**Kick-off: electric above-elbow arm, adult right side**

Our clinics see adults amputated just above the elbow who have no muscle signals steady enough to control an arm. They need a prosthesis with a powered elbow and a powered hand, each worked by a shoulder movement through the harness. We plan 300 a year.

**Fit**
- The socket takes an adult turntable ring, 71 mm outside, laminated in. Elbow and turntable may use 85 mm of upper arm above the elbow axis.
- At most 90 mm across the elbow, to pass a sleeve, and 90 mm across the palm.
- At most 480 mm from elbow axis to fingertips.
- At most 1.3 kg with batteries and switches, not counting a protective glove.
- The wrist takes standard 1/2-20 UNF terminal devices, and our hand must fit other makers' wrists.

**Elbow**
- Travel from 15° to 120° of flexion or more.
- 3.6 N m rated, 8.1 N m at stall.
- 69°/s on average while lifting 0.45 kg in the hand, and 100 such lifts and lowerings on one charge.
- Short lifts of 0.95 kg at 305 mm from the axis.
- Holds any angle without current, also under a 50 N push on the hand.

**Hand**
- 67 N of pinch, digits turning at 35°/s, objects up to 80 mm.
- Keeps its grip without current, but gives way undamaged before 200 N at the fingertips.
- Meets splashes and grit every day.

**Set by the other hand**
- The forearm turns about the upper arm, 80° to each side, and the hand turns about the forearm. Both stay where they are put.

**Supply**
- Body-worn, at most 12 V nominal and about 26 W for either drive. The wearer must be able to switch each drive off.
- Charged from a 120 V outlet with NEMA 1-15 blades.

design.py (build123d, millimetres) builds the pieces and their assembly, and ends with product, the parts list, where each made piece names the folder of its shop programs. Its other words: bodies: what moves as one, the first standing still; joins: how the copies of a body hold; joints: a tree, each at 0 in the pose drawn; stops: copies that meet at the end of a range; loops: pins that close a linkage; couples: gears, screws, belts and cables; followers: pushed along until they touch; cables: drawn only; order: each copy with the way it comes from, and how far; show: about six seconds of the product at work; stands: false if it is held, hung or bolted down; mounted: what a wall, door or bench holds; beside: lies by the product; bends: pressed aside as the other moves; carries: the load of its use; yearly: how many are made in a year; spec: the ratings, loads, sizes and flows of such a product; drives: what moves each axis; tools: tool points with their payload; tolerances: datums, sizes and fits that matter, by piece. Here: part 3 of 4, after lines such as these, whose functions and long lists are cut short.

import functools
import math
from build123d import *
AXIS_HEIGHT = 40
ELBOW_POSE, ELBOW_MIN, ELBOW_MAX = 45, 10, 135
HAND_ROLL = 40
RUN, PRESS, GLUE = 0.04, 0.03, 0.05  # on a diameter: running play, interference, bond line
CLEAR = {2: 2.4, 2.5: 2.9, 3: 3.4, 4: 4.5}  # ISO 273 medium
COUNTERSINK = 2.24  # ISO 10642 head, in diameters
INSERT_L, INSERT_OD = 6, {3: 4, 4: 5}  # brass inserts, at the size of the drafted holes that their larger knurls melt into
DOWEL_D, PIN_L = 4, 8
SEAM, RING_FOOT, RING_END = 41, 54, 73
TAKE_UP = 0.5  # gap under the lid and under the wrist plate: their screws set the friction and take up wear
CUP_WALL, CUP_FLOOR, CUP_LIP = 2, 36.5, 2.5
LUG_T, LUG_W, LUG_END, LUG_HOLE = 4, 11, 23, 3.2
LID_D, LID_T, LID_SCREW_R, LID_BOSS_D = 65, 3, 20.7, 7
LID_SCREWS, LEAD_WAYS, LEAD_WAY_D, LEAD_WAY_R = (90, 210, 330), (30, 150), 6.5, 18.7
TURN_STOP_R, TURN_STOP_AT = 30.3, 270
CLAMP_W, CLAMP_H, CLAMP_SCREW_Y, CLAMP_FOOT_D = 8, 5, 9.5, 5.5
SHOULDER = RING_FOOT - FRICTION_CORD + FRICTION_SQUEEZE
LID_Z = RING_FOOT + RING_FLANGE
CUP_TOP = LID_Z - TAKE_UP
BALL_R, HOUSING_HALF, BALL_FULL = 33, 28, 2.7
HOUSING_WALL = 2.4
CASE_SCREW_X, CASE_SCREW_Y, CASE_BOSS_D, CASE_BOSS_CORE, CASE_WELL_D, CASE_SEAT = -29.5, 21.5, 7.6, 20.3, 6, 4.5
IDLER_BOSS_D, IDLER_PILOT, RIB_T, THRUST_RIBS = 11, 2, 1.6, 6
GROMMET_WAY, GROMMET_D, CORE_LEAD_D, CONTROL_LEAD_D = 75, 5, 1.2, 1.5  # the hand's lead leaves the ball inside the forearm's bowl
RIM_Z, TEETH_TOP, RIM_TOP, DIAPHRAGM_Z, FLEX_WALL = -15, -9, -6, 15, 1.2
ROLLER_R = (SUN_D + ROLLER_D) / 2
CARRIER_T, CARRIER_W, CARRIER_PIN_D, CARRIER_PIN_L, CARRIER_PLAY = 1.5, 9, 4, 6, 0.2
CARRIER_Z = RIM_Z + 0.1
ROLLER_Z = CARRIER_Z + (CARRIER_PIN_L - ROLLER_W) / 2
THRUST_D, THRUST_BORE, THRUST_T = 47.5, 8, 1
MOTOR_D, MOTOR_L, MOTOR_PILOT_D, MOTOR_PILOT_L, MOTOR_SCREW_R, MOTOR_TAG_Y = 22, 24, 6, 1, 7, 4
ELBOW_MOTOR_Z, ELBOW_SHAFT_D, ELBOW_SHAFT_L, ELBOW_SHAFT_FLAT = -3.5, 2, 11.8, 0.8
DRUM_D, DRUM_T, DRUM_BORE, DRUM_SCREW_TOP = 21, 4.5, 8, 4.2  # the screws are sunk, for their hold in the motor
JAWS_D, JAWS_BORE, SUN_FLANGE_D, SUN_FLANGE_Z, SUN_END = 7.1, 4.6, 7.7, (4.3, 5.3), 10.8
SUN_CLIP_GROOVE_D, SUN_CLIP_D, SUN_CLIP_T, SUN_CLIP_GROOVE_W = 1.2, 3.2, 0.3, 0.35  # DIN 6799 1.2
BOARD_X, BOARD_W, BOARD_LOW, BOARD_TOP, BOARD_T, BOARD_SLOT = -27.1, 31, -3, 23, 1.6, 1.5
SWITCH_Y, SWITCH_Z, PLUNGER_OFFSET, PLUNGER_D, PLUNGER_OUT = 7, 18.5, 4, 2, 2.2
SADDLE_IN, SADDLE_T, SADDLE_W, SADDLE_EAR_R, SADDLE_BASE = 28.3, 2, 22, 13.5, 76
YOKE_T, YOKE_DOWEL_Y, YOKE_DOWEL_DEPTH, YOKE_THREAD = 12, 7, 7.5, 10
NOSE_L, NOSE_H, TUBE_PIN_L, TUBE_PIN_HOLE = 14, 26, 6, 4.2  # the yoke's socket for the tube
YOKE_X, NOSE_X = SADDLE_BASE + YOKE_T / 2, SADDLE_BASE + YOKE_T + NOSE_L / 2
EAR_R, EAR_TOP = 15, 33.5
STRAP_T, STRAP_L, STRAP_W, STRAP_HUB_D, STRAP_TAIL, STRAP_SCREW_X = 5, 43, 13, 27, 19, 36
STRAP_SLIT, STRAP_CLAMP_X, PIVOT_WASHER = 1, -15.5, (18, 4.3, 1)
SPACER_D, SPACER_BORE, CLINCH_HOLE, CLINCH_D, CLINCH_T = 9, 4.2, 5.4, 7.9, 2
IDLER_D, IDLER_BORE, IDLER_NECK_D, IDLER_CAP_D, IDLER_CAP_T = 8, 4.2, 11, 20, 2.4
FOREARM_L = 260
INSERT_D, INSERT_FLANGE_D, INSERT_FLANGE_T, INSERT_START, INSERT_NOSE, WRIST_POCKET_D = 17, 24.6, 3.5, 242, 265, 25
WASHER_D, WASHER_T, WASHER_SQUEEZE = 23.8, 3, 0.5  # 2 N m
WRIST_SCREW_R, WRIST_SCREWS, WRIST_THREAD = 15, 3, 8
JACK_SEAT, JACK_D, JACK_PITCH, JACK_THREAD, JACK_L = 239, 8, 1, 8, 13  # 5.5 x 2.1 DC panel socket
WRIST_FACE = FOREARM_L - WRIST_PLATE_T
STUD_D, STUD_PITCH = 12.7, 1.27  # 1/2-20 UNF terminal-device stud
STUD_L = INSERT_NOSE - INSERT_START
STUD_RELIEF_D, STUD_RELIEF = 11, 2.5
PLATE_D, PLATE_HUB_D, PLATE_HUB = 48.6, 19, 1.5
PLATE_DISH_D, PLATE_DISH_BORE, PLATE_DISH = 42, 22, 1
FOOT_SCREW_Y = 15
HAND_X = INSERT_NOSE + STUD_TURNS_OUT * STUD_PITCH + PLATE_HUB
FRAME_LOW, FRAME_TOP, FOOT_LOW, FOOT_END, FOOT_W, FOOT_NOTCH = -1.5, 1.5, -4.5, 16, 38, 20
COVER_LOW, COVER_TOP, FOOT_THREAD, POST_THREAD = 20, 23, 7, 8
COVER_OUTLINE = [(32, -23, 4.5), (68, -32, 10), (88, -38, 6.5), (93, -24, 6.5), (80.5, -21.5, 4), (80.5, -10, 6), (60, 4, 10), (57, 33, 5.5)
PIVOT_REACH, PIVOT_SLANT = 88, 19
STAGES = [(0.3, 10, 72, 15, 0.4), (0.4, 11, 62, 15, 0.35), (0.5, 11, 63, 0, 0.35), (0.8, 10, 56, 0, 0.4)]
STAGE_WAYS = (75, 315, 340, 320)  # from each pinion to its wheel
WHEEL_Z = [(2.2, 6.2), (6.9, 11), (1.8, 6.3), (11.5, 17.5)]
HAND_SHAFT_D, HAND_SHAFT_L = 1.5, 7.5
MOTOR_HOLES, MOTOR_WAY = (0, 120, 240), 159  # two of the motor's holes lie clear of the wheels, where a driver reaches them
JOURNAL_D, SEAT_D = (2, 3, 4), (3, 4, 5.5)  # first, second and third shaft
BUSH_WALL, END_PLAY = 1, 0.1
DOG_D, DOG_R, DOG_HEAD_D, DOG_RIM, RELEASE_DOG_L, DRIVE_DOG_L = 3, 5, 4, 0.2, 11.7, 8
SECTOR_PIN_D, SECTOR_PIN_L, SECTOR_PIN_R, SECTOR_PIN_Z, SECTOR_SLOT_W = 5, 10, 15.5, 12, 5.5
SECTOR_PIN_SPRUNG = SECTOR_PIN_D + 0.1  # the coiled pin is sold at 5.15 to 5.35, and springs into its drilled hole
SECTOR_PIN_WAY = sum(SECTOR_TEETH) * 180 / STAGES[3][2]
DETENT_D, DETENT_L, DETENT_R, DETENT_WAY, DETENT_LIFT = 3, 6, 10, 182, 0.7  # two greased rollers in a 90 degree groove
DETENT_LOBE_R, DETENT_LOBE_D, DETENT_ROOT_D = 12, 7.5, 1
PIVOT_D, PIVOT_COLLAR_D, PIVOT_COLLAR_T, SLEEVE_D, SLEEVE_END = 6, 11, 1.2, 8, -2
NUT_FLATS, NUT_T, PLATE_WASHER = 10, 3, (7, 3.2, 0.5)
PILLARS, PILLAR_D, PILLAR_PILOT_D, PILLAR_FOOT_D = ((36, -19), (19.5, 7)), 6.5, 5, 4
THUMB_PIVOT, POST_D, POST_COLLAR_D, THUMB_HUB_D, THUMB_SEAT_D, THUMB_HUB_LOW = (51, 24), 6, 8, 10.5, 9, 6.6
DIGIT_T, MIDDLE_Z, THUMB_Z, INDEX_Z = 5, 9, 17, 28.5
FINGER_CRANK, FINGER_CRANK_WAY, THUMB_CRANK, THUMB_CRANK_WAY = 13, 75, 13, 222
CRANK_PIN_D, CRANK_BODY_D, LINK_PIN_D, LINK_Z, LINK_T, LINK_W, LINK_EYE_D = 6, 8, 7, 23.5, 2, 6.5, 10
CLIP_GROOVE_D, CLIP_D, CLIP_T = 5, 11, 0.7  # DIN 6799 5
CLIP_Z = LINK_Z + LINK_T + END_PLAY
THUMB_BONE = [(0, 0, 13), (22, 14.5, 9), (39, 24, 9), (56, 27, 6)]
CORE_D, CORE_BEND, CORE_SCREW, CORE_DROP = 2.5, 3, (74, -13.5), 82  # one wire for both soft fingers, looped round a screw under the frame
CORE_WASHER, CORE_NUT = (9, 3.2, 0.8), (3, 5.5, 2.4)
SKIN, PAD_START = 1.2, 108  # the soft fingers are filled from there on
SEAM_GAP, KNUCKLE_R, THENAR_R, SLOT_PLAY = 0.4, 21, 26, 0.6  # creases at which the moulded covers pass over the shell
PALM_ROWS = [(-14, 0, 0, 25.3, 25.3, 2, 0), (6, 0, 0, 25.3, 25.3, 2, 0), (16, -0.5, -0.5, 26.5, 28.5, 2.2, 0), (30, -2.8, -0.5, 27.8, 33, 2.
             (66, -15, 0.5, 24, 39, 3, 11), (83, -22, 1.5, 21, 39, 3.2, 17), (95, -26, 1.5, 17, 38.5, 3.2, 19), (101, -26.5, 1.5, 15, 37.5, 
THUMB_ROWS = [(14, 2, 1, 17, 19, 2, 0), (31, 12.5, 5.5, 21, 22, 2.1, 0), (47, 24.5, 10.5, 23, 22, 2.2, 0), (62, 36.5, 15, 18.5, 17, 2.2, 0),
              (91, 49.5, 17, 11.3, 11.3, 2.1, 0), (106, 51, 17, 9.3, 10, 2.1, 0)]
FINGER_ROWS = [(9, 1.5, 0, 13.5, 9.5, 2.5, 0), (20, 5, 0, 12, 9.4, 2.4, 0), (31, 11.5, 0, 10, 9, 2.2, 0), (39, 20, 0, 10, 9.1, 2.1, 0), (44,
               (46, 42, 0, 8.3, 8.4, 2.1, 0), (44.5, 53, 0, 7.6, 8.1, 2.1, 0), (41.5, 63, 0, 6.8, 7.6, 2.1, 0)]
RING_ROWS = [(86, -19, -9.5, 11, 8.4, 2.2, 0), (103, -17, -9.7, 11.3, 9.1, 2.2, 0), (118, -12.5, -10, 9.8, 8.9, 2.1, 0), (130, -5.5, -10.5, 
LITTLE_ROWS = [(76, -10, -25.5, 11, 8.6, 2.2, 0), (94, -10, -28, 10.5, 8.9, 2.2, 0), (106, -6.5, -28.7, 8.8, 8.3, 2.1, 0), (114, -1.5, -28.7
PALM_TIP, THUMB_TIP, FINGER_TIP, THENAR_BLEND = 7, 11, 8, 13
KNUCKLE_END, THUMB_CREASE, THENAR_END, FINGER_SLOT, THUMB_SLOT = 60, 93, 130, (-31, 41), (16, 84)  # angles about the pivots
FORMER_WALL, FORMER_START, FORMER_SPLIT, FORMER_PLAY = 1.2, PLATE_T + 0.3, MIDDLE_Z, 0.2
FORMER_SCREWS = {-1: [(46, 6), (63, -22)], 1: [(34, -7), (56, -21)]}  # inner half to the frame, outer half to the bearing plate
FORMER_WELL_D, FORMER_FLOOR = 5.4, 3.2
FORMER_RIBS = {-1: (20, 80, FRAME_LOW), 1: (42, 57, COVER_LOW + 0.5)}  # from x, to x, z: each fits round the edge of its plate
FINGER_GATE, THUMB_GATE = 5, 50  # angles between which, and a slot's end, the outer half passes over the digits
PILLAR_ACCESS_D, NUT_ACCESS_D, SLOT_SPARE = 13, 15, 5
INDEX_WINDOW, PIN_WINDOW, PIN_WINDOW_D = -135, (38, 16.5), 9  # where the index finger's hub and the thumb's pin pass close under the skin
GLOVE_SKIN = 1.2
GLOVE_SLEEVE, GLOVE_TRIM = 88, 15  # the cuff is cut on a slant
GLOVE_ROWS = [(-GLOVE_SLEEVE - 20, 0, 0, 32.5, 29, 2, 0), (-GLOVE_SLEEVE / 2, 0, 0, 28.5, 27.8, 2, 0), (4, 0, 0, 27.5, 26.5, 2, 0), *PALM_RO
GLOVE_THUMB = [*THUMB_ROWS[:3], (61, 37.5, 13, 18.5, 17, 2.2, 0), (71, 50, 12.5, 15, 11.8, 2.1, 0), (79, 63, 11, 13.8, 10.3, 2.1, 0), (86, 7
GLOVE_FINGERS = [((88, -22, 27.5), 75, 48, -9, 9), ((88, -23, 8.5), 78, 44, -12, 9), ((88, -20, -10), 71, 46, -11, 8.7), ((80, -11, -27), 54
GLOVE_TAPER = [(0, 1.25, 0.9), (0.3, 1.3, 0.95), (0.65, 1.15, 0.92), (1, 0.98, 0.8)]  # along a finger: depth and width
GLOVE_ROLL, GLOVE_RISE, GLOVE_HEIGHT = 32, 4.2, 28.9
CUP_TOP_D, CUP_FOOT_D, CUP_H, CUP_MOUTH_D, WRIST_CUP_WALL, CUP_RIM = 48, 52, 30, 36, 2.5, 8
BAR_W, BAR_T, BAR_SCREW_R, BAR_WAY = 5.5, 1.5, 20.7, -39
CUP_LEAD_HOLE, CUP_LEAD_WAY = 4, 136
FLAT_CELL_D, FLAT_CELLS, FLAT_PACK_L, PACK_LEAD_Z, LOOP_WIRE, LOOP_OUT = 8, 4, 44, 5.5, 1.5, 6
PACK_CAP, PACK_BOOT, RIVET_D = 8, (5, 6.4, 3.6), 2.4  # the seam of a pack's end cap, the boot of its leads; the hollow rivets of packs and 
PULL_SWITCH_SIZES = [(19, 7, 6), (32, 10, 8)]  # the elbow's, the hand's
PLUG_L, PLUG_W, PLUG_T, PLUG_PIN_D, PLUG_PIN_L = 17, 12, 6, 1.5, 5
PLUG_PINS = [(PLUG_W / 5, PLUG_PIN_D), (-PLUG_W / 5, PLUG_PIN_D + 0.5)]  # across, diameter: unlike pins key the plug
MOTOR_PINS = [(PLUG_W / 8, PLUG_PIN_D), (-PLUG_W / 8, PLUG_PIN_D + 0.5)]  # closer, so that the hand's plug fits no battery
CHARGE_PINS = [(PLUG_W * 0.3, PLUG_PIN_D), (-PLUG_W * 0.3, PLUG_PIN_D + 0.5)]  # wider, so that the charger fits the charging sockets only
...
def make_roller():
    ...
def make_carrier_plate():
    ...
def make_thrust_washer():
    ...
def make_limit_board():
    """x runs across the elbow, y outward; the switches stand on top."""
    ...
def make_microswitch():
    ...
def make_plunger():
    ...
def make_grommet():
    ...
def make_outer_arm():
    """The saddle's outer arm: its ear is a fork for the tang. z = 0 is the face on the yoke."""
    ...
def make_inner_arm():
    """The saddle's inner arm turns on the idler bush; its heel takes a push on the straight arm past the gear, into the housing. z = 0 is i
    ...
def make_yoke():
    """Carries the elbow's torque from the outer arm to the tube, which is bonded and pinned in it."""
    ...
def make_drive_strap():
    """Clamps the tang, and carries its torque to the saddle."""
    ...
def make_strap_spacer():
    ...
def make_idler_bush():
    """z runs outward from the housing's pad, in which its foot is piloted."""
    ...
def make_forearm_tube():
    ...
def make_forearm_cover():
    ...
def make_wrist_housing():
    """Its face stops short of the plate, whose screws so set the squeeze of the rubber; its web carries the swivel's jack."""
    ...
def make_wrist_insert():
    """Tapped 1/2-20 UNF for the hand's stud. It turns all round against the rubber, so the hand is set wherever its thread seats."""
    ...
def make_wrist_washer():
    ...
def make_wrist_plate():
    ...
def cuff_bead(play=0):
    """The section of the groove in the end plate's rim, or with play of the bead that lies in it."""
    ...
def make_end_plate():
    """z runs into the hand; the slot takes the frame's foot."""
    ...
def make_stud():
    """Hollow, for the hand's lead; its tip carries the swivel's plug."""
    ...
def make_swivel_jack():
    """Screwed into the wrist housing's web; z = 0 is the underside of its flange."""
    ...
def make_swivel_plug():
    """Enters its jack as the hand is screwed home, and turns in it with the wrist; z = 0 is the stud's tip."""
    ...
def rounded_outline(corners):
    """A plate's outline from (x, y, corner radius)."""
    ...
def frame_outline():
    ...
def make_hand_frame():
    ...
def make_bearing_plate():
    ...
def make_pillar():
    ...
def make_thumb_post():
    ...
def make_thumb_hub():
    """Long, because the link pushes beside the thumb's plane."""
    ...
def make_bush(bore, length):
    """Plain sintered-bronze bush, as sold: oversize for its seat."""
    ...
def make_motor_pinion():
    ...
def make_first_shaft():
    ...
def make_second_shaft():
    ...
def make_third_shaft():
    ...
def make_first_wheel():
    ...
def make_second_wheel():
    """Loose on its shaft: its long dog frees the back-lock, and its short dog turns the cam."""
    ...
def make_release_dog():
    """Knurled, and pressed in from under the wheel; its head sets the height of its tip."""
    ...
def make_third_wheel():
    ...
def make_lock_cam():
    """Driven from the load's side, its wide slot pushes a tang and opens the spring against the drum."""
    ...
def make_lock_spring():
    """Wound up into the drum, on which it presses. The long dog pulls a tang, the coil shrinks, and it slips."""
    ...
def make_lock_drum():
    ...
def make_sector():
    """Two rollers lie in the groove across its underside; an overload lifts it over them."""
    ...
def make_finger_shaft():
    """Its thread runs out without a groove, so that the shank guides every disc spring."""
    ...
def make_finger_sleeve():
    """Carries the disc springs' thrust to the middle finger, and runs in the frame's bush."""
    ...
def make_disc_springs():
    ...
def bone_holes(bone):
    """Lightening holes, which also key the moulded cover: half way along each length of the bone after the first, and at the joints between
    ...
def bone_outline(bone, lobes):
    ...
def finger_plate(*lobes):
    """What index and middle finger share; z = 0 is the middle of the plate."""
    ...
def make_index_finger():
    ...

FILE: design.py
def make_finger():
    """The middle finger; the breakaway's rollers lie in beds of their own radius."""
    with BuildPart() as finger:
        add(finger_plate(*[(*polar(side * DETENT_LOBE_R, DETENT_WAY), DETENT_LOBE_D) for side in (1, -1)]))
        for bed in DETENTS:
            with BuildSketch(Plane(bed * Rot(0, -90, 0))) as slot:
                SlotCenterToCenter(DETENT_L, DETENT_D)
            extrude(amount=DETENT_D, mode=Mode.SUBTRACT)
            with BuildSketch(Plane(bed * Rot(0, -90, 0))):
                add(slot.sketch_local)
                split(bisect_by=Plane.XZ)
            revolve(axis=Axis(bed), mode=Mode.SUBTRACT)
    return finger.part


def make_thumb():
    crank = polar(THUMB_CRANK, THUMB_CRANK_WAY)
    with BuildPart() as thumb:
        with BuildSketch():
            add(bone_outline(THUMB_BONE, [(*crank, LINK_EYE_D)]))
            for at, d in [((0, 0), THUMB_SEAT_D), (crank, CRANK_PIN_D), *bone_holes(THUMB_BONE)]:
                with Locations(at):
                    Circle(d / 2, mode=Mode.SUBTRACT)
        extrude(amount=DIGIT_T / 2, both=True)
    return thumb.part


def make_finger_pin():
    """Ties the two fingers together and carries the link; with the hand open, an anvil reaches its foot beside the frame."""
    middle, index = MIDDLE_Z + DIGIT_T / 2, INDEX_Z - DIGIT_T / 2
    with BuildPart() as pin:
        revolve(shaft((CRANK_PIN_D + PRESS, middle - DIGIT_T, middle), (CRANK_BODY_D, middle, LINK_Z - END_PLAY), (LINK_PIN_D - RUN, LINK_Z - END_PLAY, index),
                      (CRANK_PIN_D + PRESS, index, index + DIGIT_T)), Axis.Z)
    return pin.part


def make_thumb_pin():
    """Pressed into the thumb on the bench; a clip keeps the link on it."""
    top, groove = THUMB_Z + DIGIT_T / 2, CLIP_Z + CLIP_T + END_PLAY
    with BuildPart() as pin:
        revolve(shaft((CRANK_PIN_D + PRESS, top - DIGIT_T, top), (LINK_PIN_D - RUN, top, CLIP_Z), (CLIP_GROOVE_D, CLIP_Z, groove), (LINK_PIN_D - RUN, groove, groove + 1), edge=0.2), Axis.Z)
    return pin.part


def make_link():
    with BuildPart() as link:
        with BuildSketch():
            Rectangle(LINK_L, LINK_W, align=(Align.MIN, Align.CENTER))
            with Locations((0, 0), (LINK_L, 0)):
                Circle(LINK_EYE_D / 2)
                Circle(LINK_PIN_D / 2, mode=Mode.SUBTRACT)
        extrude(amount=LINK_T)
    return link.part


def core_corners():
    """From the ring finger's tip to the frame, round the screw, and out to the little finger's tip."""
    bed, turn = FRAME_LOW - CORE_D / 2, CORE_SCREW[0] - CORE_BEND
    ring, little = ([(turn, rows[1][1], bed), (CORE_DROP, rows[1][1], bed), (CORE_DROP + 2 * CORE_BEND, rows[1][1], rows[2][2]), *[(*rows[k][:2], rows[2][2]) for k in (1, 3, 5)]]
                    for rows in (RING_ROWS, LITTLE_ROWS))
    return ring[::-1] + little


def make_finger_core():
    corners = core_corners()
    with BuildPart() as core:
        with BuildLine():
            FilletPolyline(*corners, radius=CORE_BEND)
        with BuildSketch(Plane(corners[0], z_dir=Vector(corners[1]) - Vector(corners[0]))):
            Circle(CORE_D / 2)
        sweep()
    return core.part


def pad_body(rows):
    return flowing(rows, SKIN, FINGER_TIP, True).split(Plane.YZ.offset(PAD_START))


def finger_pad(rows):
    """Soft rubber, moulded on the wire, that fills a soft finger."""
    with BuildPart() as pad:
        add(pad_body(rows))
        add(make_finger_core(), mode=Mode.SUBTRACT)
    return pad.part


def make_ring_pad():
    return finger_pad(RING_ROWS)


def make_little_pad():
    return finger_pad(LITTLE_ROWS)


def swing_room(centre, radius, start, end, low):
    """All that lies outside a barrel about a pivot, between two angles and above z = low."""
    return Solid.extrude(Pos(*centre, low) * fan(radius, 4 * PIVOT_REACH, start, end), (0, 0, 2 * PIVOT_REACH))


def blended(palm, thumb, radius):
    """Palm and thumb as one, with a blend along the line where they meet."""
    both = palm.fuse(thumb)
    return both.fillet(radius, [e for e in both.edges() if all(body.shell().distance_to(e @ 0.4) < 0.001 for body in (palm, thumb))])


@functools.cache
def palm_body(wall=0):
    return blended(flowing(PALM_ROWS, wall, PALM_TIP, count=25), flowing(THUMB_ROWS, wall, THUMB_TIP, True, 24), THENAR_BLEND + wall)


@functools.cache
def creased_palm(wall=0):
    """Palm and ball of the thumb, with a barrel where each moving digit passes."""
    palm = palm_body(wall).cut(swing_room(THUMB_PIVOT, THENAR_R - wall, -12 - 4 * wall, THENAR_END, -PIVOT_REACH))
    return palm.cut(swing_room(FINGER_PIVOT, KNUCKLE_R - wall, -80 - 4 * wall, KNUCKLE_END + 4 * wall, MIDDLE_Z - 9.8 - wall))


@functools.cache
def hand_body(wall=0):
    """The palm with the two soft fingers."""
    return creased_palm(wall).fuse(flowing(RING_ROWS, wall, FINGER_TIP, True)).fuse(flowing(LITTLE_ROWS, wall, FINGER_TIP, True))


def barrel_slot(centre, radius, start, end, *digits):
    """Room in a barrel for the digits at those heights, and for what lies between them."""
    low, high = min(digits) - DIGIT_T / 2 - SLOT_PLAY, max(digits) + DIGIT_T / 2 + SLOT_PLAY
    return Solid.extrude(Pos(*centre, low) * fan(radius * 0.6, radius + 1, start, end), (0, 0, high - low))


def hand_slots(spare=0):
    """Where the three metal digits come out of the palm; the former's slots are some degrees longer than the skin's."""
    return [*(barrel_slot(FINGER_PIVOT, KNUCKLE_R, FINGER_SLOT[0] - spare, FINGER_SLOT[1] + spare, z) for z in (MIDDLE_Z, INDEX_Z)),
            barrel_slot(THUMB_PIVOT, THENAR_R, THUMB_SLOT[0] - spare, THUMB_SLOT[1], THUMB_Z)]


def former_half(side, plate, seat):
    """Half of the stiff palm that carries the skin and guards the gears: a rib locates it on its plate, and two screws in wells hold it."""
    (start, end, rib_z), wells = FORMER_RIBS[side], [Location((x, y, seat), (90 - 90 * side, 0, 0)) for x, y in FORMER_SCREWS[side]]
    with BuildPart() as room:
        add(creased_palm(SKIN + FORMER_WALL))
        with Locations(*wells):
            Cylinder(FORMER_WELL_D / 2 + FORMER_WALL, PIVOT_REACH, align=BASE, mode=Mode.SUBTRACT)
        with BuildSketch(Plane.XY.offset(rib_z)):
            with Locations(((start + end) / 2, 0)):
                Rectangle(end - start, 2 * PIVOT_REACH)
            add(Face(plate.face().outer_wire().offset_2d(FORMER_PLAY)), mode=Mode.SUBTRACT)
        extrude(amount=FORMER_WALL, mode=Mode.SUBTRACT)
    with BuildPart() as half:
        add(creased_palm(SKIN))
        with Locations(Location((FORMER_START, 0, FORMER_SPLIT + side * FORMER_PLAY / 2), (90 - 90 * side, 0, 0))):
            Box(2 * PIVOT_REACH, 2 * PIVOT_REACH, PIVOT_REACH, align=(Align.MIN, Align.CENTER, Align.MIN), mode=Mode.INTERSECT)
        add(room.part, mode=Mode.SUBTRACT)
        add(hand_slots(SLOT_SPARE), mode=Mode.SUBTRACT)
        with Locations(*wells):
            Cylinder(CLEAR[2.5] / 2, FORMER_FLOOR, align=BASE, mode=Mode.SUBTRACT)
            with Locations((0, 0, FORMER_FLOOR)):
                Cylinder(FORMER_WELL_D / 2, PIVOT_REACH, align=BASE, mode=Mode.SUBTRACT)
    return half.part


def make_inner_former():
    with BuildPart() as half:
        add(former_half(-1, frame_outline(), FRAME_LOW))
        with Locations((*FINGER_PIVOT, SLEEVE_END)):  # for a spanner on the breakaway's nut
            Cylinder(NUT_ACCESS_D / 2, PIVOT_REACH, align=HANG, mode=Mode.SUBTRACT)
        for rows in (RING_ROWS, LITTLE_ROWS):  # slits that hold the soft fingers' wire at the knuckles
            with BuildSketch(Plane.XY.offset(rows[2][2] - CORE_D / 2 - FORMER_PLAY)):
                add(belt(*[(x, y, CORE_D + 3 * FORMER_PLAY) for x, y in ((CORE_DROP, rows[1][1]), rows[1][:2], rows[3][:2])]))
            extrude(amount=PIVOT_REACH, mode=Mode.SUBTRACT)
    return half.part


def make_outer_former():
    with BuildPart() as half:
        add(former_half(1, rounded_outline(COVER_OUTLINE), COVER_TOP))
        add(barrel_slot(FINGER_PIVOT, KNUCKLE_R, FINGER_GATE, FINGER_SLOT[1] + SLOT_SPARE, MIDDLE_Z, INDEX_Z), mode=Mode.SUBTRACT)
        add(barrel_slot(THUMB_PIVOT, THENAR_R, THUMB_SLOT[0] - SLOT_SPARE, THUMB_GATE, MIDDLE_Z, THUMB_Z), mode=Mode.SUBTRACT)
        extrude(Pos(*FINGER_PIVOT, INDEX_Z) * fan(0, KNUCKLE_R, INDEX_WINDOW, 0), DIGIT_T / 2 + SLOT_PLAY, dir=(0, 0, 1), mode=Mode.SUBTRACT)
        with Locations((*PIN_WINDOW, LINK_Z)):
            Cylinder(PIN_WINDOW_D / 2, PIVOT_REACH, align=BASE, mode=Mode.SUBTRACT)
        with Locations(*[(x, y, COVER_LOW - 1) for x, y in PILLARS]):  # for the plate's corners and screws
            Cylinder(PILLAR_ACCESS_D / 2, PIVOT_REACH, align=BASE, mode=Mode.SUBTRACT)
    return half.part


def shell_room():
    return hand_body(SKIN).cut(Plane.YZ * Solid.revolve(cuff_bead(END_PLAY), 360, Axis.Z))


def make_hand_shell():
    """Stretched over the former, with its bead in the end plate's groove. In use the long glove is worn over it, and keeps water and grit out."""
    with BuildPart() as shell:
        add(hand_body())
        add(shell_room(), mode=Mode.SUBTRACT)
        add(hand_slots(), mode=Mode.SUBTRACT)
        split(bisect_by=Plane.YZ)
    return shell.part


def finger_body():
    return flowing(FINGER_ROWS, 0, FINGER_TIP, True, 22).cut(Solid.make_cylinder(KNUCKLE_R + SEAM_GAP, 2 * KNUCKLE_R, Plane((0, 0, -KNUCKLE_R), x_dir=(0, -1, 0))))


def make_finger_cover():
    """Skin and tip pad in one, moulded on the finger."""
    with BuildPart() as cover:
        add(finger_body())
        add(make_index_finger(), mode=Mode.SUBTRACT)
    return cover.part


def thumb_body():
    return Pos(-THUMB_PIVOT[0], -THUMB_PIVOT[1], -THUMB_Z) * (palm_body() & swing_room(THUMB_PIVOT, THENAR_R + SEAM_GAP, -10, THUMB_CREASE, -PIVOT_REACH))


def make_thumb_cover():
    with BuildPart() as cover:
        add(thumb_body())
        add(make_thumb(), mode=Mode.SUBTRACT)
    return cover.part


# ================================================================ The rest of the kit

@functools.cache
def glove_body(wall=0):
    body = blended(flowing(GLOVE_ROWS, wall, PALM_TIP, count=34), flowing(GLOVE_THUMB, wall, THUMB_TIP, True, 28), THENAR_BLEND + wall)
    for finger in GLOVE_FINGERS:
        body = body.fuse(flowing(glove_finger(*finger), wall, FINGER_TIP, True))
    return body


def glove_finger(root, length, curl, splay, half):
    return [(*polar(t * length, t * curl, root), root[2] + t * splay, half * depth, half * width, 2, 0) for t, depth, width in GLOVE_TAPER]


def glove_cuff():
    return Plane((-GLOVE_SLEEVE, 0, 0), z_dir=(*polar(1, GLOVE_TRIM), 0))


def make_spare_glove():
    """Warmed, and rolled on over the half-open hand."""
    with BuildPart() as glove:
        add(glove_body())
        add(glove_body(GLOVE_SKIN), mode=Mode.SUBTRACT)
        split(bisect_by=glove_cuff())
    return glove.part


def make_wrist_cup():
    """Spare wrist for a laminated forearm; the hand switch's lead ends inside it."""
    rim, foot, mouth = CUP_TOP_D / 2, CUP_FOOT_D / 2, CUP_MOUTH_D / 2
    with BuildPart() as cup:
        revolve(section((foot - WRIST_CUP_WALL, 0), (foot, 0), (rim, CUP_H - 0.8), (rim - 0.8, CUP_H), (mouth, CUP_H), (mouth, CUP_H - CUP_RIM),
                        (rim - WRIST_CUP_WALL + 1, CUP_H - CUP_RIM)), Axis.Z)
        with Locations((0, 0, CUP_H)), PolarLocations(BAR_SCREW_R, 2, BAR_WAY):
            Hole(1, CUP_RIM - 1.5)
        with Locations(Plane((0, 0, CUP_LEAD_HOLE), z_dir=(*polar(1, CUP_LEAD_WAY), 0))):
            Cylinder(CUP_LEAD_HOLE / 2, CUP_FOOT_D, align=BASE, mode=Mode.SUBTRACT)
    return cup.part


def make_cup_bar():
    with BuildPart() as bar:
        with BuildSketch():
            SlotCenterToCenter(2 * BAR_SCREW_R, BAR_W)
            with GridLocations(2 * BAR_SCREW_R, 0, 2, 1):
                Circle(CLEAR[2] / 2, mode=Mode.SUBTRACT)
        extrude(amount=BAR_T)
    return bar.part


def rivet_head():
    with BuildPart() as head:
        revolve(sleeve([(RIVET_D, -1, 0.4)], [(RIVET_D / 2, -1, 0.4)], edge=0.2), Axis.Z)
    return head.part


def make_flat_pack():
    """Four sleeves of cells on a tray, with a wire loop at each end for the harness."""
    width, rivet = FLAT_CELLS * FLAT_CELL_D, rivet_head()
    with BuildPart() as pack:
        Box(FLAT_PACK_L, width - 0.5, FLAT_CELL_D * 0.75, align=BASE)
        with BuildSketch(Plane.YZ):
            with Locations((0, FLAT_CELL_D - 1)), GridLocations(FLAT_CELL_D - 0.2, 0, FLAT_CELLS, 1):
                Circle(FLAT_CELL_D / 2)
        extrude(amount=FLAT_PACK_L / 2 - 0.5, both=True)
        with BuildSketch(Plane.YZ.offset(PACK_CAP - FLAT_PACK_L / 2)):  # seam of the end cap
            with Locations((0, FLAT_CELL_D - 1)):
                Rectangle(2 * width, FLAT_CELL_D, align=(Align.CENTER, Align.MIN))
                with GridLocations(FLAT_CELL_D - 0.2, 0, FLAT_CELLS, 1):
                    Circle(FLAT_CELL_D / 2 - 0.4, mode=Mode.SUBTRACT)
        extrude(amount=0.6, mode=Mode.SUBTRACT)
        with Locations((PACK_CAP / 3 - FLAT_PACK_L / 2, 0, 1.5 * FLAT_CELL_D - 1)), GridLocations(0, (FLAT_CELLS - 1) * (FLAT_CELL_D - 0.2), 1, 2):
            add(rivet)
        with BuildSketch(Plane.YZ.offset(FLAT_PACK_L / 2 - 1)):
            with Locations((0, PACK_LEAD_Z)):
                SlotOverall(*PACK_BOOT[1:])
        extrude(amount=PACK_BOOT[0] + 1)
        for side in (1, -1):
            corners = [(side * (FLAT_PACK_L / 2 + x), y * (width / 2 - 4), 3) for x, y in ((-1, 1), (LOOP_OUT, 1), (LOOP_OUT, -1), (-1, -1))]
            with BuildLine() as loop:
                FilletPolyline(*corners, radius=2)
            with BuildSketch(Plane(corners[0], z_dir=(side, 0, 0))):
                Circle(LOOP_WIRE / 2)
            sweep(path=loop.line)
    return pack.part


def make_pull_switch(length, width, height):
    rivet = rivet_head()
    with BuildPart() as switch:
        Box(length, width, height, align=BASE)
        fillet(switch.edges().filter_by(Axis.X).group_by(Axis.Z)[-1], width / 3)
        with Locations((length / 2 - 5, 0, height / 2)):  # crimped band
            Box(1, width + 0.6, height - 2)
        with Locations((5 - length / 2, 0, height)):
            add(rivet)
        with BuildSketch(Plane.XY.offset(height / 2)):  # the slide's eye for the strap
            with Locations((-length / 2, 0)):
                RectangleRounded(8, width - 1, 2)
            with Locations((-length / 2 - 1.7, 0)):
                Rectangle(2, width - 4, mode=Mode.SUBTRACT)
        extrude(amount=1)
    return switch.part


def plug_body():
    """The lead enters from -x."""
    with BuildPart() as body:
        with BuildSketch():
            Polygon((0, -PLUG_T / 3), (PLUG_L * 0.6, -PLUG_W / 2), (PLUG_L, -PLUG_W / 2), (PLUG_L, PLUG_W / 2), (PLUG_L * 0.6, PLUG_W / 2), (0, PLUG_T / 3), align=None)
        extrude(amount=PLUG_T)
        fillet(body.edges().group_by(Axis.Z)[-1], 1)
    return body.part


def plug_pins(x, side=1, pins=PLUG_PINS):
    """A plug's two pins, from x onward; side -1 gives them as they stand in a socket that faces +x."""
    return [Solid.make_cylinder(d / 2, PLUG_PIN_L, Plane((x, side * y, PLUG_T / 2), z_dir=(1, 0, 0))) for y, d in pins]


def make_plug(pins=PLUG_PINS):
    with BuildPart() as plug:
        add(plug_body())
        add(plug_pins(PLUG_L, 1, pins))
    return plug.part


def make_socket(pins=PLUG_PINS):
    with BuildPart() as socket:
        add(plug_body())
        add(plug_pins(PLUG_L - PLUG_PIN_L, -1, pins), mode=Mode.SUBTRACT)
    return socket.part


def make_stop_switch():
    """Its pins go into a battery's socket, and the pull switch's plug goes into its back."""
    half = (PLUG_L + 3) / 2
    with BuildPart() as switch:
        Box(2 * half, PLUG_W - 1, PLUG_T + 1, align=BASE)
        fillet(switch.edges().filter_by(Axis.Z), 2)
        with GridLocations(0, 3 * PLUG_W - 3, 1, 2):  # waist for the fingers
            Cylinder(PLUG_W, PLUG_T + 1, align=BASE, mode=Mode.SUBTRACT)
        with Locations((-PLUG_L / 4, 0, PLUG_T + 1)):
            Box(PLUG_T, PLUG_T, 1.5, align=BASE)
        add(plug_pins(half))
        add(plug_pins(-half), mode=Mode.SUBTRACT)
    return switch.part


def make_charger():
    width, length, height = CHARGER
    blade_y = length * 0.75
    with BuildPart() as charger:
        Box(width, length, height, align=(Align.CENTER, Align.MIN, Align.MIN))
        fillet(charger.edges().filter_by(Axis.Z), 3)
        chamfer(charger.edges().group_by(Axis.Z)[-1], 1)
        with BuildSketch(Plane((0, length / 2, CHARGER_SEAM))):  # seam between case and base
            Rectangle(width + 2, length + 2)
            RectangleRounded(width - 1.2, length - 1.2, 2.4, mode=Mode.SUBTRACT)
        extrude(amount=0.8, mode=Mode.SUBTRACT)
        with Locations((0, length * 0.67, height)):  # vent panel
            Box(width - 9, length * 0.44, 4, mode=Mode.SUBTRACT)
            with Locations((0, length * 0.03, -2)), GridLocations(0, length * 0.053, 1, VENTS):
                Box(width - 17, 2.4, 2, align=BASE)
        with Locations((0, length * 0.23, height)):  # label panel, with its slotted knob, dial and lamp
            Box(width - 5, length * 0.4, 1.2)
            Cylinder(3, 2.5, align=BASE)
            with Locations((0, 0, 2.5)):
                Box(6, 0.8, 1.6, rotation=(0, 0, 60), mode=Mode.SUBTRACT)
            with Locations((0, 0, 0.6)), PolarLocations(DIAL_R, DIAL_TICKS):
                Box(2.5, 0.6, 0.6, mode=Mode.SUBTRACT)
            with Locations((-width / 3.5, length * 0.1)):
                Cylinder(2, 3, align=BASE)
        with Locations((0, 0, height / 2)):
            Box(12, 3, 7)
        with Locations((0, blade_y, 0)):  # transformer and NEMA 1-15 blades
            Box(width - 6, length * 0.4, CHARGER_BUMP, align=HANG)
            with Locations((0, 0, -CHARGER_BUMP)), GridLocations(12.7, 0, 2, 1):
                Box(1.5, 6.4, lean(blade_y - 3.2, CHARGER_TILT) - CHARGER_BUMP, align=HANG)
    return charger.part


def fabric(corners):
    with BuildPart() as cloth:
        with BuildSketch():
            Polygon(*corners, align=None)
        extrude(amount=FABRIC_T, dir=(0, 0, 1))
    return cloth.part


def make_long_fabric():
    return fabric(LONG_FABRIC)


def make_short_fabric():
    return fabric(SHORT_FABRIC)


# ================================================================ Standard parts

@functools.cache
def make_screw(kind, d, length):
    """ISO 4762 cap, ISO 7380 button or ISO 10642 countersunk screw."""
    head, high = {"cap": ({2: 3.8, 2.5: 4.5, 3: 5.5, 4: 7}[d] if kind == "cap" else 0, d), "button": (1.9 * d, 0.55 * d), "sunk": (COUNTERSINK * d, 0)}[kind]
    top = {"cap": [(d / 2, 0), (head / 2, 0), (head / 2, 0.9 * high), (head / 2 - 0.1 * high, high)],
           "button": [(d / 2, 0), (head / 2, 0), (head / 2, 0.15 * high), (0.42 * head, 0.55 * high), (0.22 * head, high)],
           "sunk": [(d / 2, (d - head) / 2), (head / 2, 0)]}[kind]
    with BuildPart() as screw:
        revolve(section((0, -length), (0.38 * d, -length), (d / 2, 0.12 * d - length), *top, (0, high)), Axis.Z)
        with BuildSketch(Plane.XY.offset(high)):
            RegularPolygon((0.8 if kind == "cap" else 0.62) * d / 2, 6, major_radius=False)
        extrude(amount=-0.38 * d, mode=Mode.SUBTRACT)
    return screw.part


@functools.cache
def make_dowel(d, length):
    with BuildPart() as dowel:
        revolve(shaft((d, 0, length), edge=0.2), Axis.Z)
    return dowel.part


def make_threaded_insert(d):
    with BuildPart() as insert:
        revolve(sleeve([(INSERT_OD[d], -INSERT_L, 0)], [(d, -INSERT_L, 0)], edge=0), Axis.Z)
    return insert.part


def make_clinch_nut():
    with BuildPart() as nut:
        revolve(sleeve([(CLINCH_HOLE, -0.9, 0), (CLINCH_D, 0, CLINCH_T)], [(4, -0.9, CLINCH_T)], edge=0), Axis.Z)
    return nut.part


def make_nut(d, flats, height):
    with BuildPart() as nut:
        with BuildSketch():
            RegularPolygon(flats / 2, 6, major_radius=False)
            Circle(d / 2, mode=Mode.SUBTRACT)
        extrude(amount=height)
    return nut.part


def make_clip(outside, groove, thickness):
    """DIN 6799 clip, open toward +x."""
    with BuildPart() as clip:
        add(flat_ring(outside, groove, thickness))
        Box(outside, 0.82 * groove, thickness, align=(Align.MIN, Align.CENTER, Align.MIN), mode=Mode.SUBTRACT)
    return clip.part


# ================================================================ Where the links and the kit lie

FLIP = Rot(180, 0, 0)
ELBOW = Pos(0, 0, AXIS_HEIGHT) * Rot(0, 0, 180 - ELBOW_POSE)
UPPER = ELBOW * Rot(0, -90, 0)
ON_LID = UPPER * Pos(0, 0, LID_Z + LID_T)
BOARD = ELBOW * Location(Plane((BOARD_X - BOARD_T, 0, 0), x_dir=(0, 1, 0), z_dir=(1, 0, 0)))
SWITCHES = [BOARD * Pos(side * SWITCH_Y, SWITCH_Z, BOARD_T) * Rot(0, 0, 90 - 90 * side) for side in (1, -1)]
FOREARM = Pos(0, 0, AXIS_HEIGHT) * Rot(0, 0, 180)
ALONG = Location(Plane.YZ)
WRIST = FOREARM * ALONG
HAND = FOREARM * Pos(HAND_X, 0, 0) * Rot(HAND_ROLL, 0, 0)
FINGERS = [HAND * Pos(*FINGER_PIVOT, z) for z in (MIDDLE_Z, INDEX_Z)]
THUMB = HAND * Pos(*THUMB_PIVOT, THUMB_Z)
PINIONS = [HAND * Pos(*SHAFT_AT[k]) * Rot(0, 0, STAGE_WAYS[k]) for k in range(4)]
WHEELS = [HAND * Pos(*SHAFT_AT[k + 1]) * Rot(0, 0, STAGE_WAYS[k] + 180 + 180 / STAGES[k][2] * (k < 3)) for k in range(4)]
HAND_MOTOR = HAND * Pos(*SHAFT_AT[0], FRAME_LOW) * Rot(0, 0, MOTOR_WAY)
ELBOW_MOTOR = FOREARM * Pos(0, 0, ELBOW_MOTOR_Z) * FLIP
LINK = HAND * Pos(*FINGER_PIN, LINK_Z) * Rot(0, 0, math.degrees(math.atan2(THUMB_PIN[1] - FINGER_PIN[1], THUMB_PIN[0] - FINGER_PIN[0])))


def lying(x, y, heading, z=0):
    return Pos(x, y, z) * Rot(0, 0, heading)

GLOVE = lying(-183, 176, 184, GLOVE_HEIGHT) * Rot(0, -GLOVE_RISE, 0) * Rot(GLOVE_ROLL, 0, 0) * Pos(GLOVE_SLEEVE, 0, 0)
WRIST_CUP = lying(-226, -102, 0)
CHARGER_AT = lying(-104, 186, 4) * Rot(CHARGER_TILT, 0, 0)
PACKS = [lying(-295, -101, 265), lying(-177, -80, -48)]
PULL_SWITCHES = [lying(-9, -77, 4), lying(-264, -159, 19)]
MOTOR_PLUG, MOTOR_SOCKET = lying(-12, -64, 194), WRIST_CUP * lying(*polar(PLUG_L / 2, CUP_LEAD_WAY), CUP_LEAD_WAY + 180)
ELBOW_PLUG, ELBOW_SOCKET, ELBOW_CHARGE, ELBOW_STOP = lying(12, 52, 125), lying(28, 56, 115), lying(42, 56, 105), lying(-12, 95, 20)  # behind the elbow
PLUGS = [ELBOW_PLUG, lying(-229, -149, 0)]  # of the two pull switches
SOCKETS = [lying(-129, -62, 168), lying(-379, -89, 188), ELBOW_SOCKET]
CHARGE_PLUG, CHARGE_SOCKETS = lying(-153, 200, 277), [lying(-111, -56, -8), lying(-377, -102, 208), ELBOW_CHARGE]
STOP_SWITCHES = [lying(-176, -138, 0), ELBOW_STOP]
SWIVEL_JACK, SWIVEL_PLUG = WRIST * Pos(0, 0, JACK_SEAT), HAND * ALONG * Pos(0, 0, -PLATE_HUB - STUD_L)

if __name__ == "__main__":
    case_screws = [Pos(CASE_SCREW_X, side * CASE_SCREW_Y) for side in (1, -1)]
    lid_screws = [Pos(*polar(LID_SCREW_R, a), CUP_TOP) for a in LID_SCREWS]
    rollers = [Pos(side * ROLLER_R, 0) for side in (1, -1)]
    posts = [Pos(*at) for at in (*PILLARS, THUMB_PIVOT)]
    yoke_ends = [Pos(YOKE_X, 0) * turn * Pos(0, 0, SADDLE_IN + SADDLE_T) for turn in (Location(), FLIP)]
    insert, dowel, carrier_plate, roller, switch, plunger = make_threaded_insert(3), make_dowel(DOWEL_D, PIN_L), make_carrier_plate(), make_roller(), make_microswitch(), make_plunger()
    finger_cover, pillar, pack, plug, stop_switch = make_finger_cover(), make_pillar(), make_flat_pack(), make_plug(), make_stop_switch()
    socket, charge_socket, washer = make_socket(), make_socket(CHARGE_PINS), flat_ring(*PLATE_WASHER)
    bushes = [make_bush(d, FRAME_T) for d in JOURNAL_D]
    assembly = Compound(children=[
        UPPER * make_socket_ring(),  # Socket ring-1
        UPPER * Pos(*polar(TURN_STOP_R, TURN_STOP_AT), RING_FOOT + 0.2) * dowel,  # Turntable pin-1
        UPPER * Pos(0, 0, (SHOULDER + RING_FOOT) / 2) * make_friction_ring(),  # Friction ring-1
        UPPER * make_battery_cup(),  # Battery cup-1
        UPPER * Pos(0, 0, CUP_FLOOR + CUP_WALL) * make_elbow_battery(),  # Elbow battery-1
        UPPER * Pos(0, 0, LID_Z) * make_clamp_lid(),  # Clamp lid-1
        *[UPPER * place * insert for place in lid_screws],  # Small insert
        *[UPPER * place * Pos(0, 0, TAKE_UP + LID_T) * make_screw("button", 3, 10) for place in lid_screws],  # Lid screw
        ON_LID * make_lead_pad(),  # Lead pad-1
        ON_LID * make_lead_clamp(),  # Lead clamp-1
        *[ON_LID * Pos(*at, CLAMP_H) * make_screw("button", 2.5, 8) for at in CLAMP_SCREWS],  # Lead clamp screw
        ELBOW * make_outer_housing(),  # Outer housing-1
        ELBOW * make_inner_housing(),  # Inner housing-1
        *[ELBOW * place * Pos(0, 0, LUG_T / 2) * FLIP * insert for place in case_screws],  # Small insert
        *[ELBOW * place * Pos(0, 0, -CASE_SEAT) * FLIP * make_screw("cap", 3, 12) for place in case_screws],  # Housing screw
        ELBOW * Pos(0, 0, IDLER_PILOT - HOUSING_HALF) * FLIP * make_threaded_insert(4),  # Pivot insert-1
        ELBOW * Rot(0, 0, GROMMET_WAY) * Pos(BALL_R - HOUSING_WALL / 2, 0) * Rot(0, 90, 0) * make_grommet(),  # Grommet-1
        ELBOW * Pos(0, 0, RIM_Z - THRUST_T) * make_thrust_washer(),  # Thrust washer-1
        BOARD * make_limit_board(),  # Limit board-1
        *[place * switch for place in SWITCHES],  # Limit switch
        *[place * plunger for place in SWITCHES],  # Switch plunger
        FOREARM * make_flexible_spline(),  # Flexible spline-1
        FOREARM * make_tang_plug(),  # Tang plug-1
        ELBOW_MOTOR * make_motor(ELBOW_SHAFT_D),  # Elbow motor-1
        ELBOW_MOTOR * make_elbow_rotor(),  # Elbow rotor-1
        ELBOW_MOTOR * make_elbow_lock_drum(),  # Elbow lock drum-1
        *[ELBOW_MOTOR * Pos(*at, DRUM_SCREW_TOP) * make_screw("sunk", 2, 6) for at in DRUM_SCREWS],  # Drum screw
        ELBOW_MOTOR * make_elbow_lock_driver(),  # Elbow lock driver-1
        ELBOW_MOTOR * make_elbow_lock_spring(),  # Elbow lock spring-1
        ELBOW_MOTOR * make_sun_sleeve(),  # Sun sleeve-1
        ELBOW_MOTOR * Pos(0, 0, SUN_END) * make_clip(SUN_CLIP_D, SUN_CLIP_GROOVE_D, SUN_CLIP_T),  # Sun clip-1
        FOREARM * Pos(0, 0, CARRIER_Z) * make_roller_race(),  # Roller race-1
        *[FOREARM * Pos(0, 0, CARRIER_Z + z) * carrier_plate for z in (0, CARRIER_PIN_L - CARRIER_T)],  # Carrier plate
        *[FOREARM * place * Pos(0, 0, CARRIER_Z) * make_dowel(CARRIER_PIN_D, CARRIER_PIN_L) for place in rollers],  # Carrier pin
        *[FOREARM * place * Pos(0, 0, ROLLER_Z) * roller for place in rollers],  # Roller
        FOREARM * make_yoke(),  # Yoke-1
        FOREARM * Pos(0, 0, SADDLE_IN) * make_outer_arm(),  # Outer arm-1
        FOREARM * Pos(0, 0, -SADDLE_IN - SADDLE_T) * make_inner_arm(),  # Inner arm-1
        *[FOREARM * place * Pos(0, side * YOKE_DOWEL_Y, -PIN_L) * dowel for place in yoke_ends for side in (1, -1)],  # Yoke dowel
        *[FOREARM * place * make_screw("sunk", 3, 10) for place in yoke_ends],  # Yoke screw
        FOREARM * Pos(STRAP_SCREW_X, 0, SADDLE_IN) * FLIP * make_clinch_nut(),  # Clinch nut-1
        WRIST * Pos(0, 0, SADDLE_BASE) * make_forearm_tube(),  # Forearm tube-1
        *[FOREARM * Pos(NOSE_X, 0) * turn * Pos(0, 0, NOSE_H / 2 - TUBE_PIN_L) * make_dowel(DOWEL_D, TUBE_PIN_L) for turn in (Location(), FLIP)],  # Tube pin
        FOREARM * make_forearm_cover(),  # Forearm cover-1
        FOREARM * Pos(STRAP_SCREW_X, 0, SADDLE_IN + SADDLE_T) * make_strap_spacer(),  # Strap spacer-1
        FOREARM * Pos(0, 0, EAR_TOP) * make_drive_strap(),  # Drive strap-1
        FOREARM * Pos(STRAP_SCREW_X, 0, EAR_TOP + STRAP_T) * make_screw("button", 4, 12),  # Strap screw-1
        FOREARM * Pos(STRAP_CLAMP_X, STRAP_W / 2, EAR_TOP + STRAP_T / 2) * Rot(-90, 0, 0) * make_screw("cap", 2.5, 12),  # Clamp screw-1
        FOREARM * Pos(0, 0, EAR_TOP + STRAP_T) * flat_ring(*PIVOT_WASHER),  # Pivot washer-1
        FOREARM * Pos(0, 0, EAR_TOP + STRAP_T + PIVOT_WASHER[2]) * make_screw("button", 4, 8),  # Pivot screw-1
        ELBOW * Pos(0, 0, -HOUSING_HALF) * FLIP * make_idler_bush(),  # Idler bush-1
        ELBOW * Pos(0, 0, -EAR_TOP - 0.1 - IDLER_CAP_T) * FLIP * make_screw("button", 4, 16),  # Idler screw-1
        WRIST * make_wrist_housing(),  # Wrist housing-1
        SWIVEL_JACK * make_swivel_jack(),  # Swivel jack-1
        WRIST * make_wrist_insert(),  # Wrist insert-1
        WRIST * Pos(0, 0, WRIST_FACE - WASHER_T + WASHER_SQUEEZE / 2) * make_wrist_washer(),  # Wrist washer-1
        WRIST * Pos(0, 0, WRIST_FACE) * make_wrist_plate(),  # Wrist plate-1
        *[WRIST * Pos(0, 0, FOREARM_L) * place * make_screw("sunk", 2.5, 8) for place in PolarLocations(WRIST_SCREW_R, WRIST_SCREWS).locations],  # Wrist screw
        HAND * ALONG * make_end_plate(),  # End plate-1
        HAND * ALONG * make_stud(),  # Stud-1
        SWIVEL_PLUG * make_swivel_plug(),  # Swivel plug-1
        *[HAND * ALONG * Pos(side * FOOT_SCREW_Y, (FOOT_LOW + FRAME_TOP) / 2, PLATE_DISH) * FLIP * make_screw("sunk", 3, 8) for side in (1, -1)],  # Foot screw
        HAND * make_hand_frame(),  # Hand frame-1
        HAND * make_bearing_plate(),  # Bearing plate-1
        *[HAND * place * pillar for place in posts[:-1]],  # Pillar
        HAND * posts[-1] * make_thumb_post(),  # Thumb post-1
        *[HAND * place * Pos(0, 0, COVER_TOP) * washer for place in posts],  # Plate washer
        *[HAND * place * Pos(0, 0, COVER_TOP + PLATE_WASHER[2]) * make_screw("button", 3, 6) for place in posts],  # Plate screw
        *[HAND * Pos(*SHAFT_AT[1], z) * bushes[0] for z in (FRAME_LOW, COVER_LOW)],  # Small bush
        *[HAND * Pos(*SHAFT_AT[2], z) * bushes[1] for z in (FRAME_LOW, COVER_LOW)],  # Middle bush
        *[HAND * Pos(*SHAFT_AT[3], z) * bushes[2] for z in (FRAME_LOW, COVER_LOW)],  # Large bush
        HAND * Pos(*FINGER_PIVOT, FRAME_LOW) * make_bush(SLEEVE_D, FRAME_T),  # Sleeve bush-1
        HAND * Pos(*FINGER_PIVOT, COVER_LOW) * make_bush(PIVOT_D, COVER_T),  # Pivot bush-1
        HAND_MOTOR * make_motor(HAND_SHAFT_D),  # Hand motor-1
        HAND_MOTOR * make_rotor(HAND_SHAFT_D, HAND_SHAFT_L),  # Hand rotor-1
        *[HAND * Pos(*at, FRAME_TOP) * make_screw("sunk", 2, 6) for at in MOTOR_SCREWS],  # Motor screw
        PINIONS[0] * make_motor_pinion(),  # Motor pinion-1
        WHEELS[0] * make_first_wheel(),  # First wheel-1
        PINIONS[1] * make_first_shaft(),  # First shaft-1
        WHEELS[1] * make_second_wheel(),  # Second wheel-1
        WHEELS[1] * Pos(DOG_R, 0, WHEEL_Z[1][0]) * make_release_dog(),  # Release dog-1
        WHEELS[1] * Pos(-DOG_R, 0, WHEEL_Z[1][0]) * make_dowel(DOG_D, DRIVE_DOG_L),  # Drive dog-1
        WHEELS[1] * make_lock_cam(),  # Lock cam-1
        WHEELS[1] * make_lock_spring(),  # Lock spring-1
        HAND * Pos(*SHAFT_AT[2]) * make_lock_drum(),  # Lock drum-1
        PINIONS[2] * make_second_shaft(),  # Second shaft-1
        WHEELS[2] * make_third_wheel(),  # Third wheel-1
        PINIONS[3] * make_third_shaft(),  # Third shaft-1
        WHEELS[3] * make_sector(),  # Sector-1
        WHEELS[3] * Pos(*polar(SECTOR_PIN_R, SECTOR_PIN_WAY), SECTOR_PIN_Z) * make_dowel(SECTOR_PIN_SPRUNG, SECTOR_PIN_L),  # Sector pin-1
        *[FINGERS[0] * bed * Pos(0, 0, -DETENT_L / 2) * make_dowel(DETENT_D, DETENT_L) for bed in DETENTS],  # Detent roller
        HAND * Pos(*FINGER_PIVOT) * make_finger_shaft(),  # Finger shaft-1
        HAND * Pos(*FINGER_PIVOT) * make_finger_sleeve(),  # Finger sleeve-1
        HAND * Pos(*FINGER_PIVOT, STACK_LOW) * make_disc_springs(),  # Disc springs-1
        HAND * Pos(*FINGER_PIVOT, STACK_LOW - NUT_T) * make_nut(PIVOT_D, NUT_FLATS, NUT_T),  # Breakaway nut-1
        FINGERS[0] * make_finger(),  # Finger-1
        FINGERS[1] * make_index_finger(),  # Index finger-1
        *[place * finger_cover for place in FINGERS],  # Finger cover
        HAND * Pos(*FINGER_PIN) * make_finger_pin(),  # Finger pin-1
        THUMB * make_thumb(),  # Thumb-1
        THUMB * make_thumb_cover(),  # Thumb cover-1
        HAND * Pos(*THUMB_PIVOT) * make_thumb_hub(),  # Thumb hub-1
        HAND * Pos(*THUMB_PIN) * make_thumb_pin(),  # Thumb pin-1
        LINK * make_link(),  # Link-1
        HAND * Pos(*THUMB_PIN, CLIP_Z) * Rot(0, 0, -90) * make_clip(CLIP_D, CLIP_GROOVE_D, CLIP_T),  # Link clip-1
        HAND * make_finger_core(),  # Finger core-1
        HAND * make_ring_pad(),  # Ring finger pad-1
        HAND * make_little_pad(),  # Little finger pad-1
        HAND * Pos(*CORE_SCREW, FRAME_TOP) * make_screw("sunk", 3, 10),  # Core screw-1
        HAND * Pos(*CORE_SCREW, FRAME_LOW - CORE_D) * FLIP * flat_ring(*CORE_WASHER),  # Core washer-1
        HAND * Pos(*CORE_SCREW, FRAME_LOW - CORE_D - CORE_WASHER[2]) * FLIP * make_nut(*CORE_NUT),  # Core nut-1
        HAND * make_inner_former(),  # Inner former-1
        HAND * make_outer_former(),  # Outer former-1
        *[HAND * Pos(*at, FRAME_LOW - FORMER_FLOOR) * FLIP * make_screw("cap", 2.5, 6) for at in FORMER_SCREWS[-1]],  # Former screw
        *[HAND * Pos(*at, COVER_TOP + FORMER_FLOOR) * make_screw("cap", 2.5, 6) for at in FORMER_SCREWS[1]],  # Former screw
        HAND * make_hand_shell(),  # Hand shell-1
        GLOVE * make_spare_glove(),  # Spare glove-1
        WRIST_CUP * make_wrist_cup(),  # Wrist cup-1
        WRIST_CUP * Pos(0, 0, CUP_H) * Rot(0, 0, BAR_WAY) * make_cup_bar(),  # Cup bar-1
        *[WRIST_CUP * Pos(*polar(side * BAR_SCREW_R, BAR_WAY), CUP_H + BAR_T) * make_screw("cap", 2, 6) for side in (1, -1)],  # Bar screw
        *[place * pack for place in PACKS],  # Hand battery
        PULL_SWITCHES[0] * make_pull_switch(*PULL_SWITCH_SIZES[0]),  # Elbow switch-1
        PULL_SWITCHES[1] * make_pull_switch(*PULL_SWITCH_SIZES[1]),  # Hand switch-1
        *[place * plug for place in PLUGS],  # Plug
        *[place * socket for place in SOCKETS],  # Socket
        CHARGE_PLUG * make_plug(CHARGE_PINS),  # Charge plug-1
        *[place * charge_socket for place in CHARGE_SOCKETS],  # Charge socket
        MOTOR_PLUG * make_plug(MOTOR_PINS),  # Motor plug-1
        MOTOR_SOCKET * make_socket(MOTOR_PINS),  # Motor socket-1
        *[place * stop_switch for place in STOP_SWITCHES],  # Stop switch
        CHARGER_AT * make_charger(),  # Charger-1
        lying(-77, 225, 0) * make_long_fabric(),  # Long fabric-1
        lying(-54, 234, 0, FABRIC_T) * make_short_fabric(),  # Short fabric-1
    ])


# ================================================================ The product

SKIN_TONE, FOAM_TONE = "#d8c2b0 plastic", "#e6d9cb plastic"


def made(material, finish, **more):
    return {"material": material, "finish": finish, **more}


def bought(name, finish=None, material=None, grams=None, **more):
    return {"bought": name, **{key: value for key, value in (("finish", finish), ("material", material), ("grams", grams)) if value}, **more}


def thread(male, d, pitch, start, end):
    return {"male": male, "d": d, "pitch": pitch, "from": list(start), "to": list(end)}


MOTOR_THREADS = [thread(False, 2, 0.4, (*polar(MOTOR_SCREW_R, hole), 0), (*polar(MOTOR_SCREW_R, hole), -3.5)) for hole in MOTOR_HOLES]
# The elbow's back-lock holds it either way without current, so its gear runs free.
ELBOW_MOTOR_NAME = "bell-armature DC motor 22 x 24, 9 V 4 W, 2 ohm, 4.5 mN m/A, shaft with flat and groove"
HAND_MOTOR_NAME = "bell-armature DC motor 22 x 24, 12 V 3 W, 8500 rpm, 0.95 A at stall"
SWITCH_NAME = "subminiature long-stroke microswitch SPDT 12 V 3 A"
BRONZE = ("bronze", "sintered bronze")

PIECES = {
    "Socket ring": made("aluminium 6061-T6", "#e6d9cb paint"),
    "Battery cup": made("PBT-GF30", FOAM_TONE),
    "Clamp lid": made("aluminium 7075-T6", "#1e1e1e anodised"),
    "Outer housing": made("PBT-GF30", FOAM_TONE),
    "Inner housing": made("PBT-GF30", FOAM_TONE),
    "Flexible spline": made("PBT-GF30", "white plastic", flexible=True),
    "Tang plug": made("aluminium 7075-T6", "aluminium"),
    "Thrust washer": made("PTFE", "white plastic"),
    "Limit board": made("FR4", "green plastic"),
    "Sun sleeve": made("tool steel O1", "steel"),
    "Roller": made("tool steel O1", "steel"),
    "Carrier plate": made("stainless steel 304", "stainless steel"),
    "Outer arm": made("aluminium 6061-T6", "#e6d9cb paint"),
    "Inner arm": made("aluminium 6061-T6", "#e6d9cb paint"),
    "Yoke": made("aluminium 6061-T6", "#e6d9cb paint"),
    "Forearm tube": made("aluminium 6061-T6", "aluminium"),
    "Forearm cover": made("foam", FOAM_TONE),
    "Strap spacer": made("aluminium 6061-T6", "aluminium"),
    "Drive strap": made("aluminium 7075-T6", "aluminium"),
    "Idler bush": made("phosphor bronze", "bronze"),
    "Wrist housing": made("aluminium 6061-T6", "aluminium"),
    "Wrist insert": made("stainless steel 303", "stainless steel", threads=[thread(False, STUD_D, STUD_PITCH, (0, 0, INSERT_NOSE), (0, 0, INSERT_START))]),
    "Wrist washer": made("rubber NBR", "black rubber"),
    "Wrist plate": made("aluminium 6061-T6", "aluminium"),
    "End plate": made("aluminium 6061-T6", "aluminium"),
    "Stud": made("stainless steel 304", "stainless steel", threads=[thread(True, STUD_D, STUD_PITCH, (0, 0, -PLATE_HUB - STUD_RELIEF), (0, 0, -PLATE_HUB - STUD_L))]),
    "Hand frame": made("aluminium 7075-T6", "aluminium"),
    "Bearing plate": made("aluminium 7075-T6", "aluminium"),
    "Pillar": made("aluminium 7075-T6", "aluminium"),
    "Thumb post": made("stainless steel 303", "stainless steel"),
    "Motor pinion": made("brass C360", "brass"),
    "First wheel": made("acetal (POM)", "white plastic"),
    "First shaft": made("stainless steel 303", "stainless steel"),
    "Second wheel": made("acetal (POM)", "white plastic"),
    "Lock cam": made("alloy steel 42CrMo4", "steel"),
    "Lock spring": made("stainless spring steel 301", "stainless steel"),
    "Lock drum": made("tool steel O1", "steel"),
    "Second shaft": made("case-hardening steel 16MnCr5", "steel"),
    "Third wheel": made("alloy steel 42CrMo4", "steel"),
    "Third shaft": made("case-hardening steel 16MnCr5", "steel"),
    "Sector": made("case-hardening steel 16MnCr5", "steel"),
    "Finger shaft": made("alloy steel 42CrMo4", "steel"),
    "Finger sleeve": made("stainless steel 303", "stainless steel"),
    "Finger": made("aluminium 7075-T6", "aluminium"),
    "Index finger": made("aluminium 7075-T6", "aluminium"),
    "Finger cover": made("silicone", SKIN_TONE),
    "Finger pin": made("alloy steel 42CrMo4", "steel"),
    "Thumb": made("aluminium 7075-T6", "aluminium"),
    "Thumb cover": made("silicone", SKIN_TONE),
    "Thumb pin": made("alloy steel 42CrMo4", "steel"),
    "Thumb hub": made("phosphor bronze", "bronze"),
    "Link": made("phosphor bronze", "bronze"),
    "Finger core": made("stainless steel 304", "stainless steel"),
    "Ring finger pad": made("silicone", SKIN_TONE),
    "Little finger pad": made("silicone", SKIN_TONE),
    "Inner former": made("PA12", SKIN_TONE),
    "Outer former": made("PA12", SKIN_TONE),
    "Hand shell": made("silicone", SKIN_TONE),
    "Spare glove": made("silicone", SKIN_TONE),
    "Wrist cup": made("acetal (POM)", FOAM_TONE),
    "Cup bar": made("stainless steel 304", "stainless steel"),
    "Long fabric": made("fabric", "#d9d2c8 fabric"),
    "Short fabric": made("fabric", "#d9d2c8 fabric"),
    "Release dog": made("stainless steel 303", "stainless steel"),
    "Lead pad": made("rubber NBR", "black rubber"),
    "Lead clamp": made("PA12", "black plastic"),
    "Roller race": made("bearing steel 100Cr6", "steel", flexible=True),
    "Elbow lock drum": made("tool steel O1", "steel"),
    "Elbow lock driver": made("stainless steel 303", "stainless steel"),
    "Elbow lock spring": made("stainless spring steel 301", "stainless steel"),
    "Elbow battery": bought("NiCd battery pack 8.75 V 150 mAh, seven 1/3 AA cells, with 1.35 A resettable fuse and thermal cut-out", "dark grey plastic", "steel", 60),
    "Hand battery": bought("NiCd battery pack 12 V 60 mAh, with 0.35 A resettable fuse and 220 ohm charging resistor", "#e8e6e0 plastic", "steel", 35),
    "Elbow motor": bought(ELBOW_MOTOR_NAME, "steel", "steel", 45, threads=MOTOR_THREADS),
    "Elbow rotor": bought(ELBOW_MOTOR_NAME, "steel", "hardened shaft steel"),
    "Hand motor": bought(HAND_MOTOR_NAME, "steel", "steel", 45, threads=MOTOR_THREADS),
    "Hand rotor": bought(HAND_MOTOR_NAME, "steel", "hardened shaft steel"),
    "Limit switch": bought(SWITCH_NAME, "black plastic", "PBT-GF30", 0.5),
    "Switch plunger": bought(SWITCH_NAME, "red plastic", "acetal (POM)", 0.02),
    "Elbow switch": bought("miniature five-position harness pull switch, reversing, 30 V 3 A", "#e8e6e0 plastic", "ABS", 4),
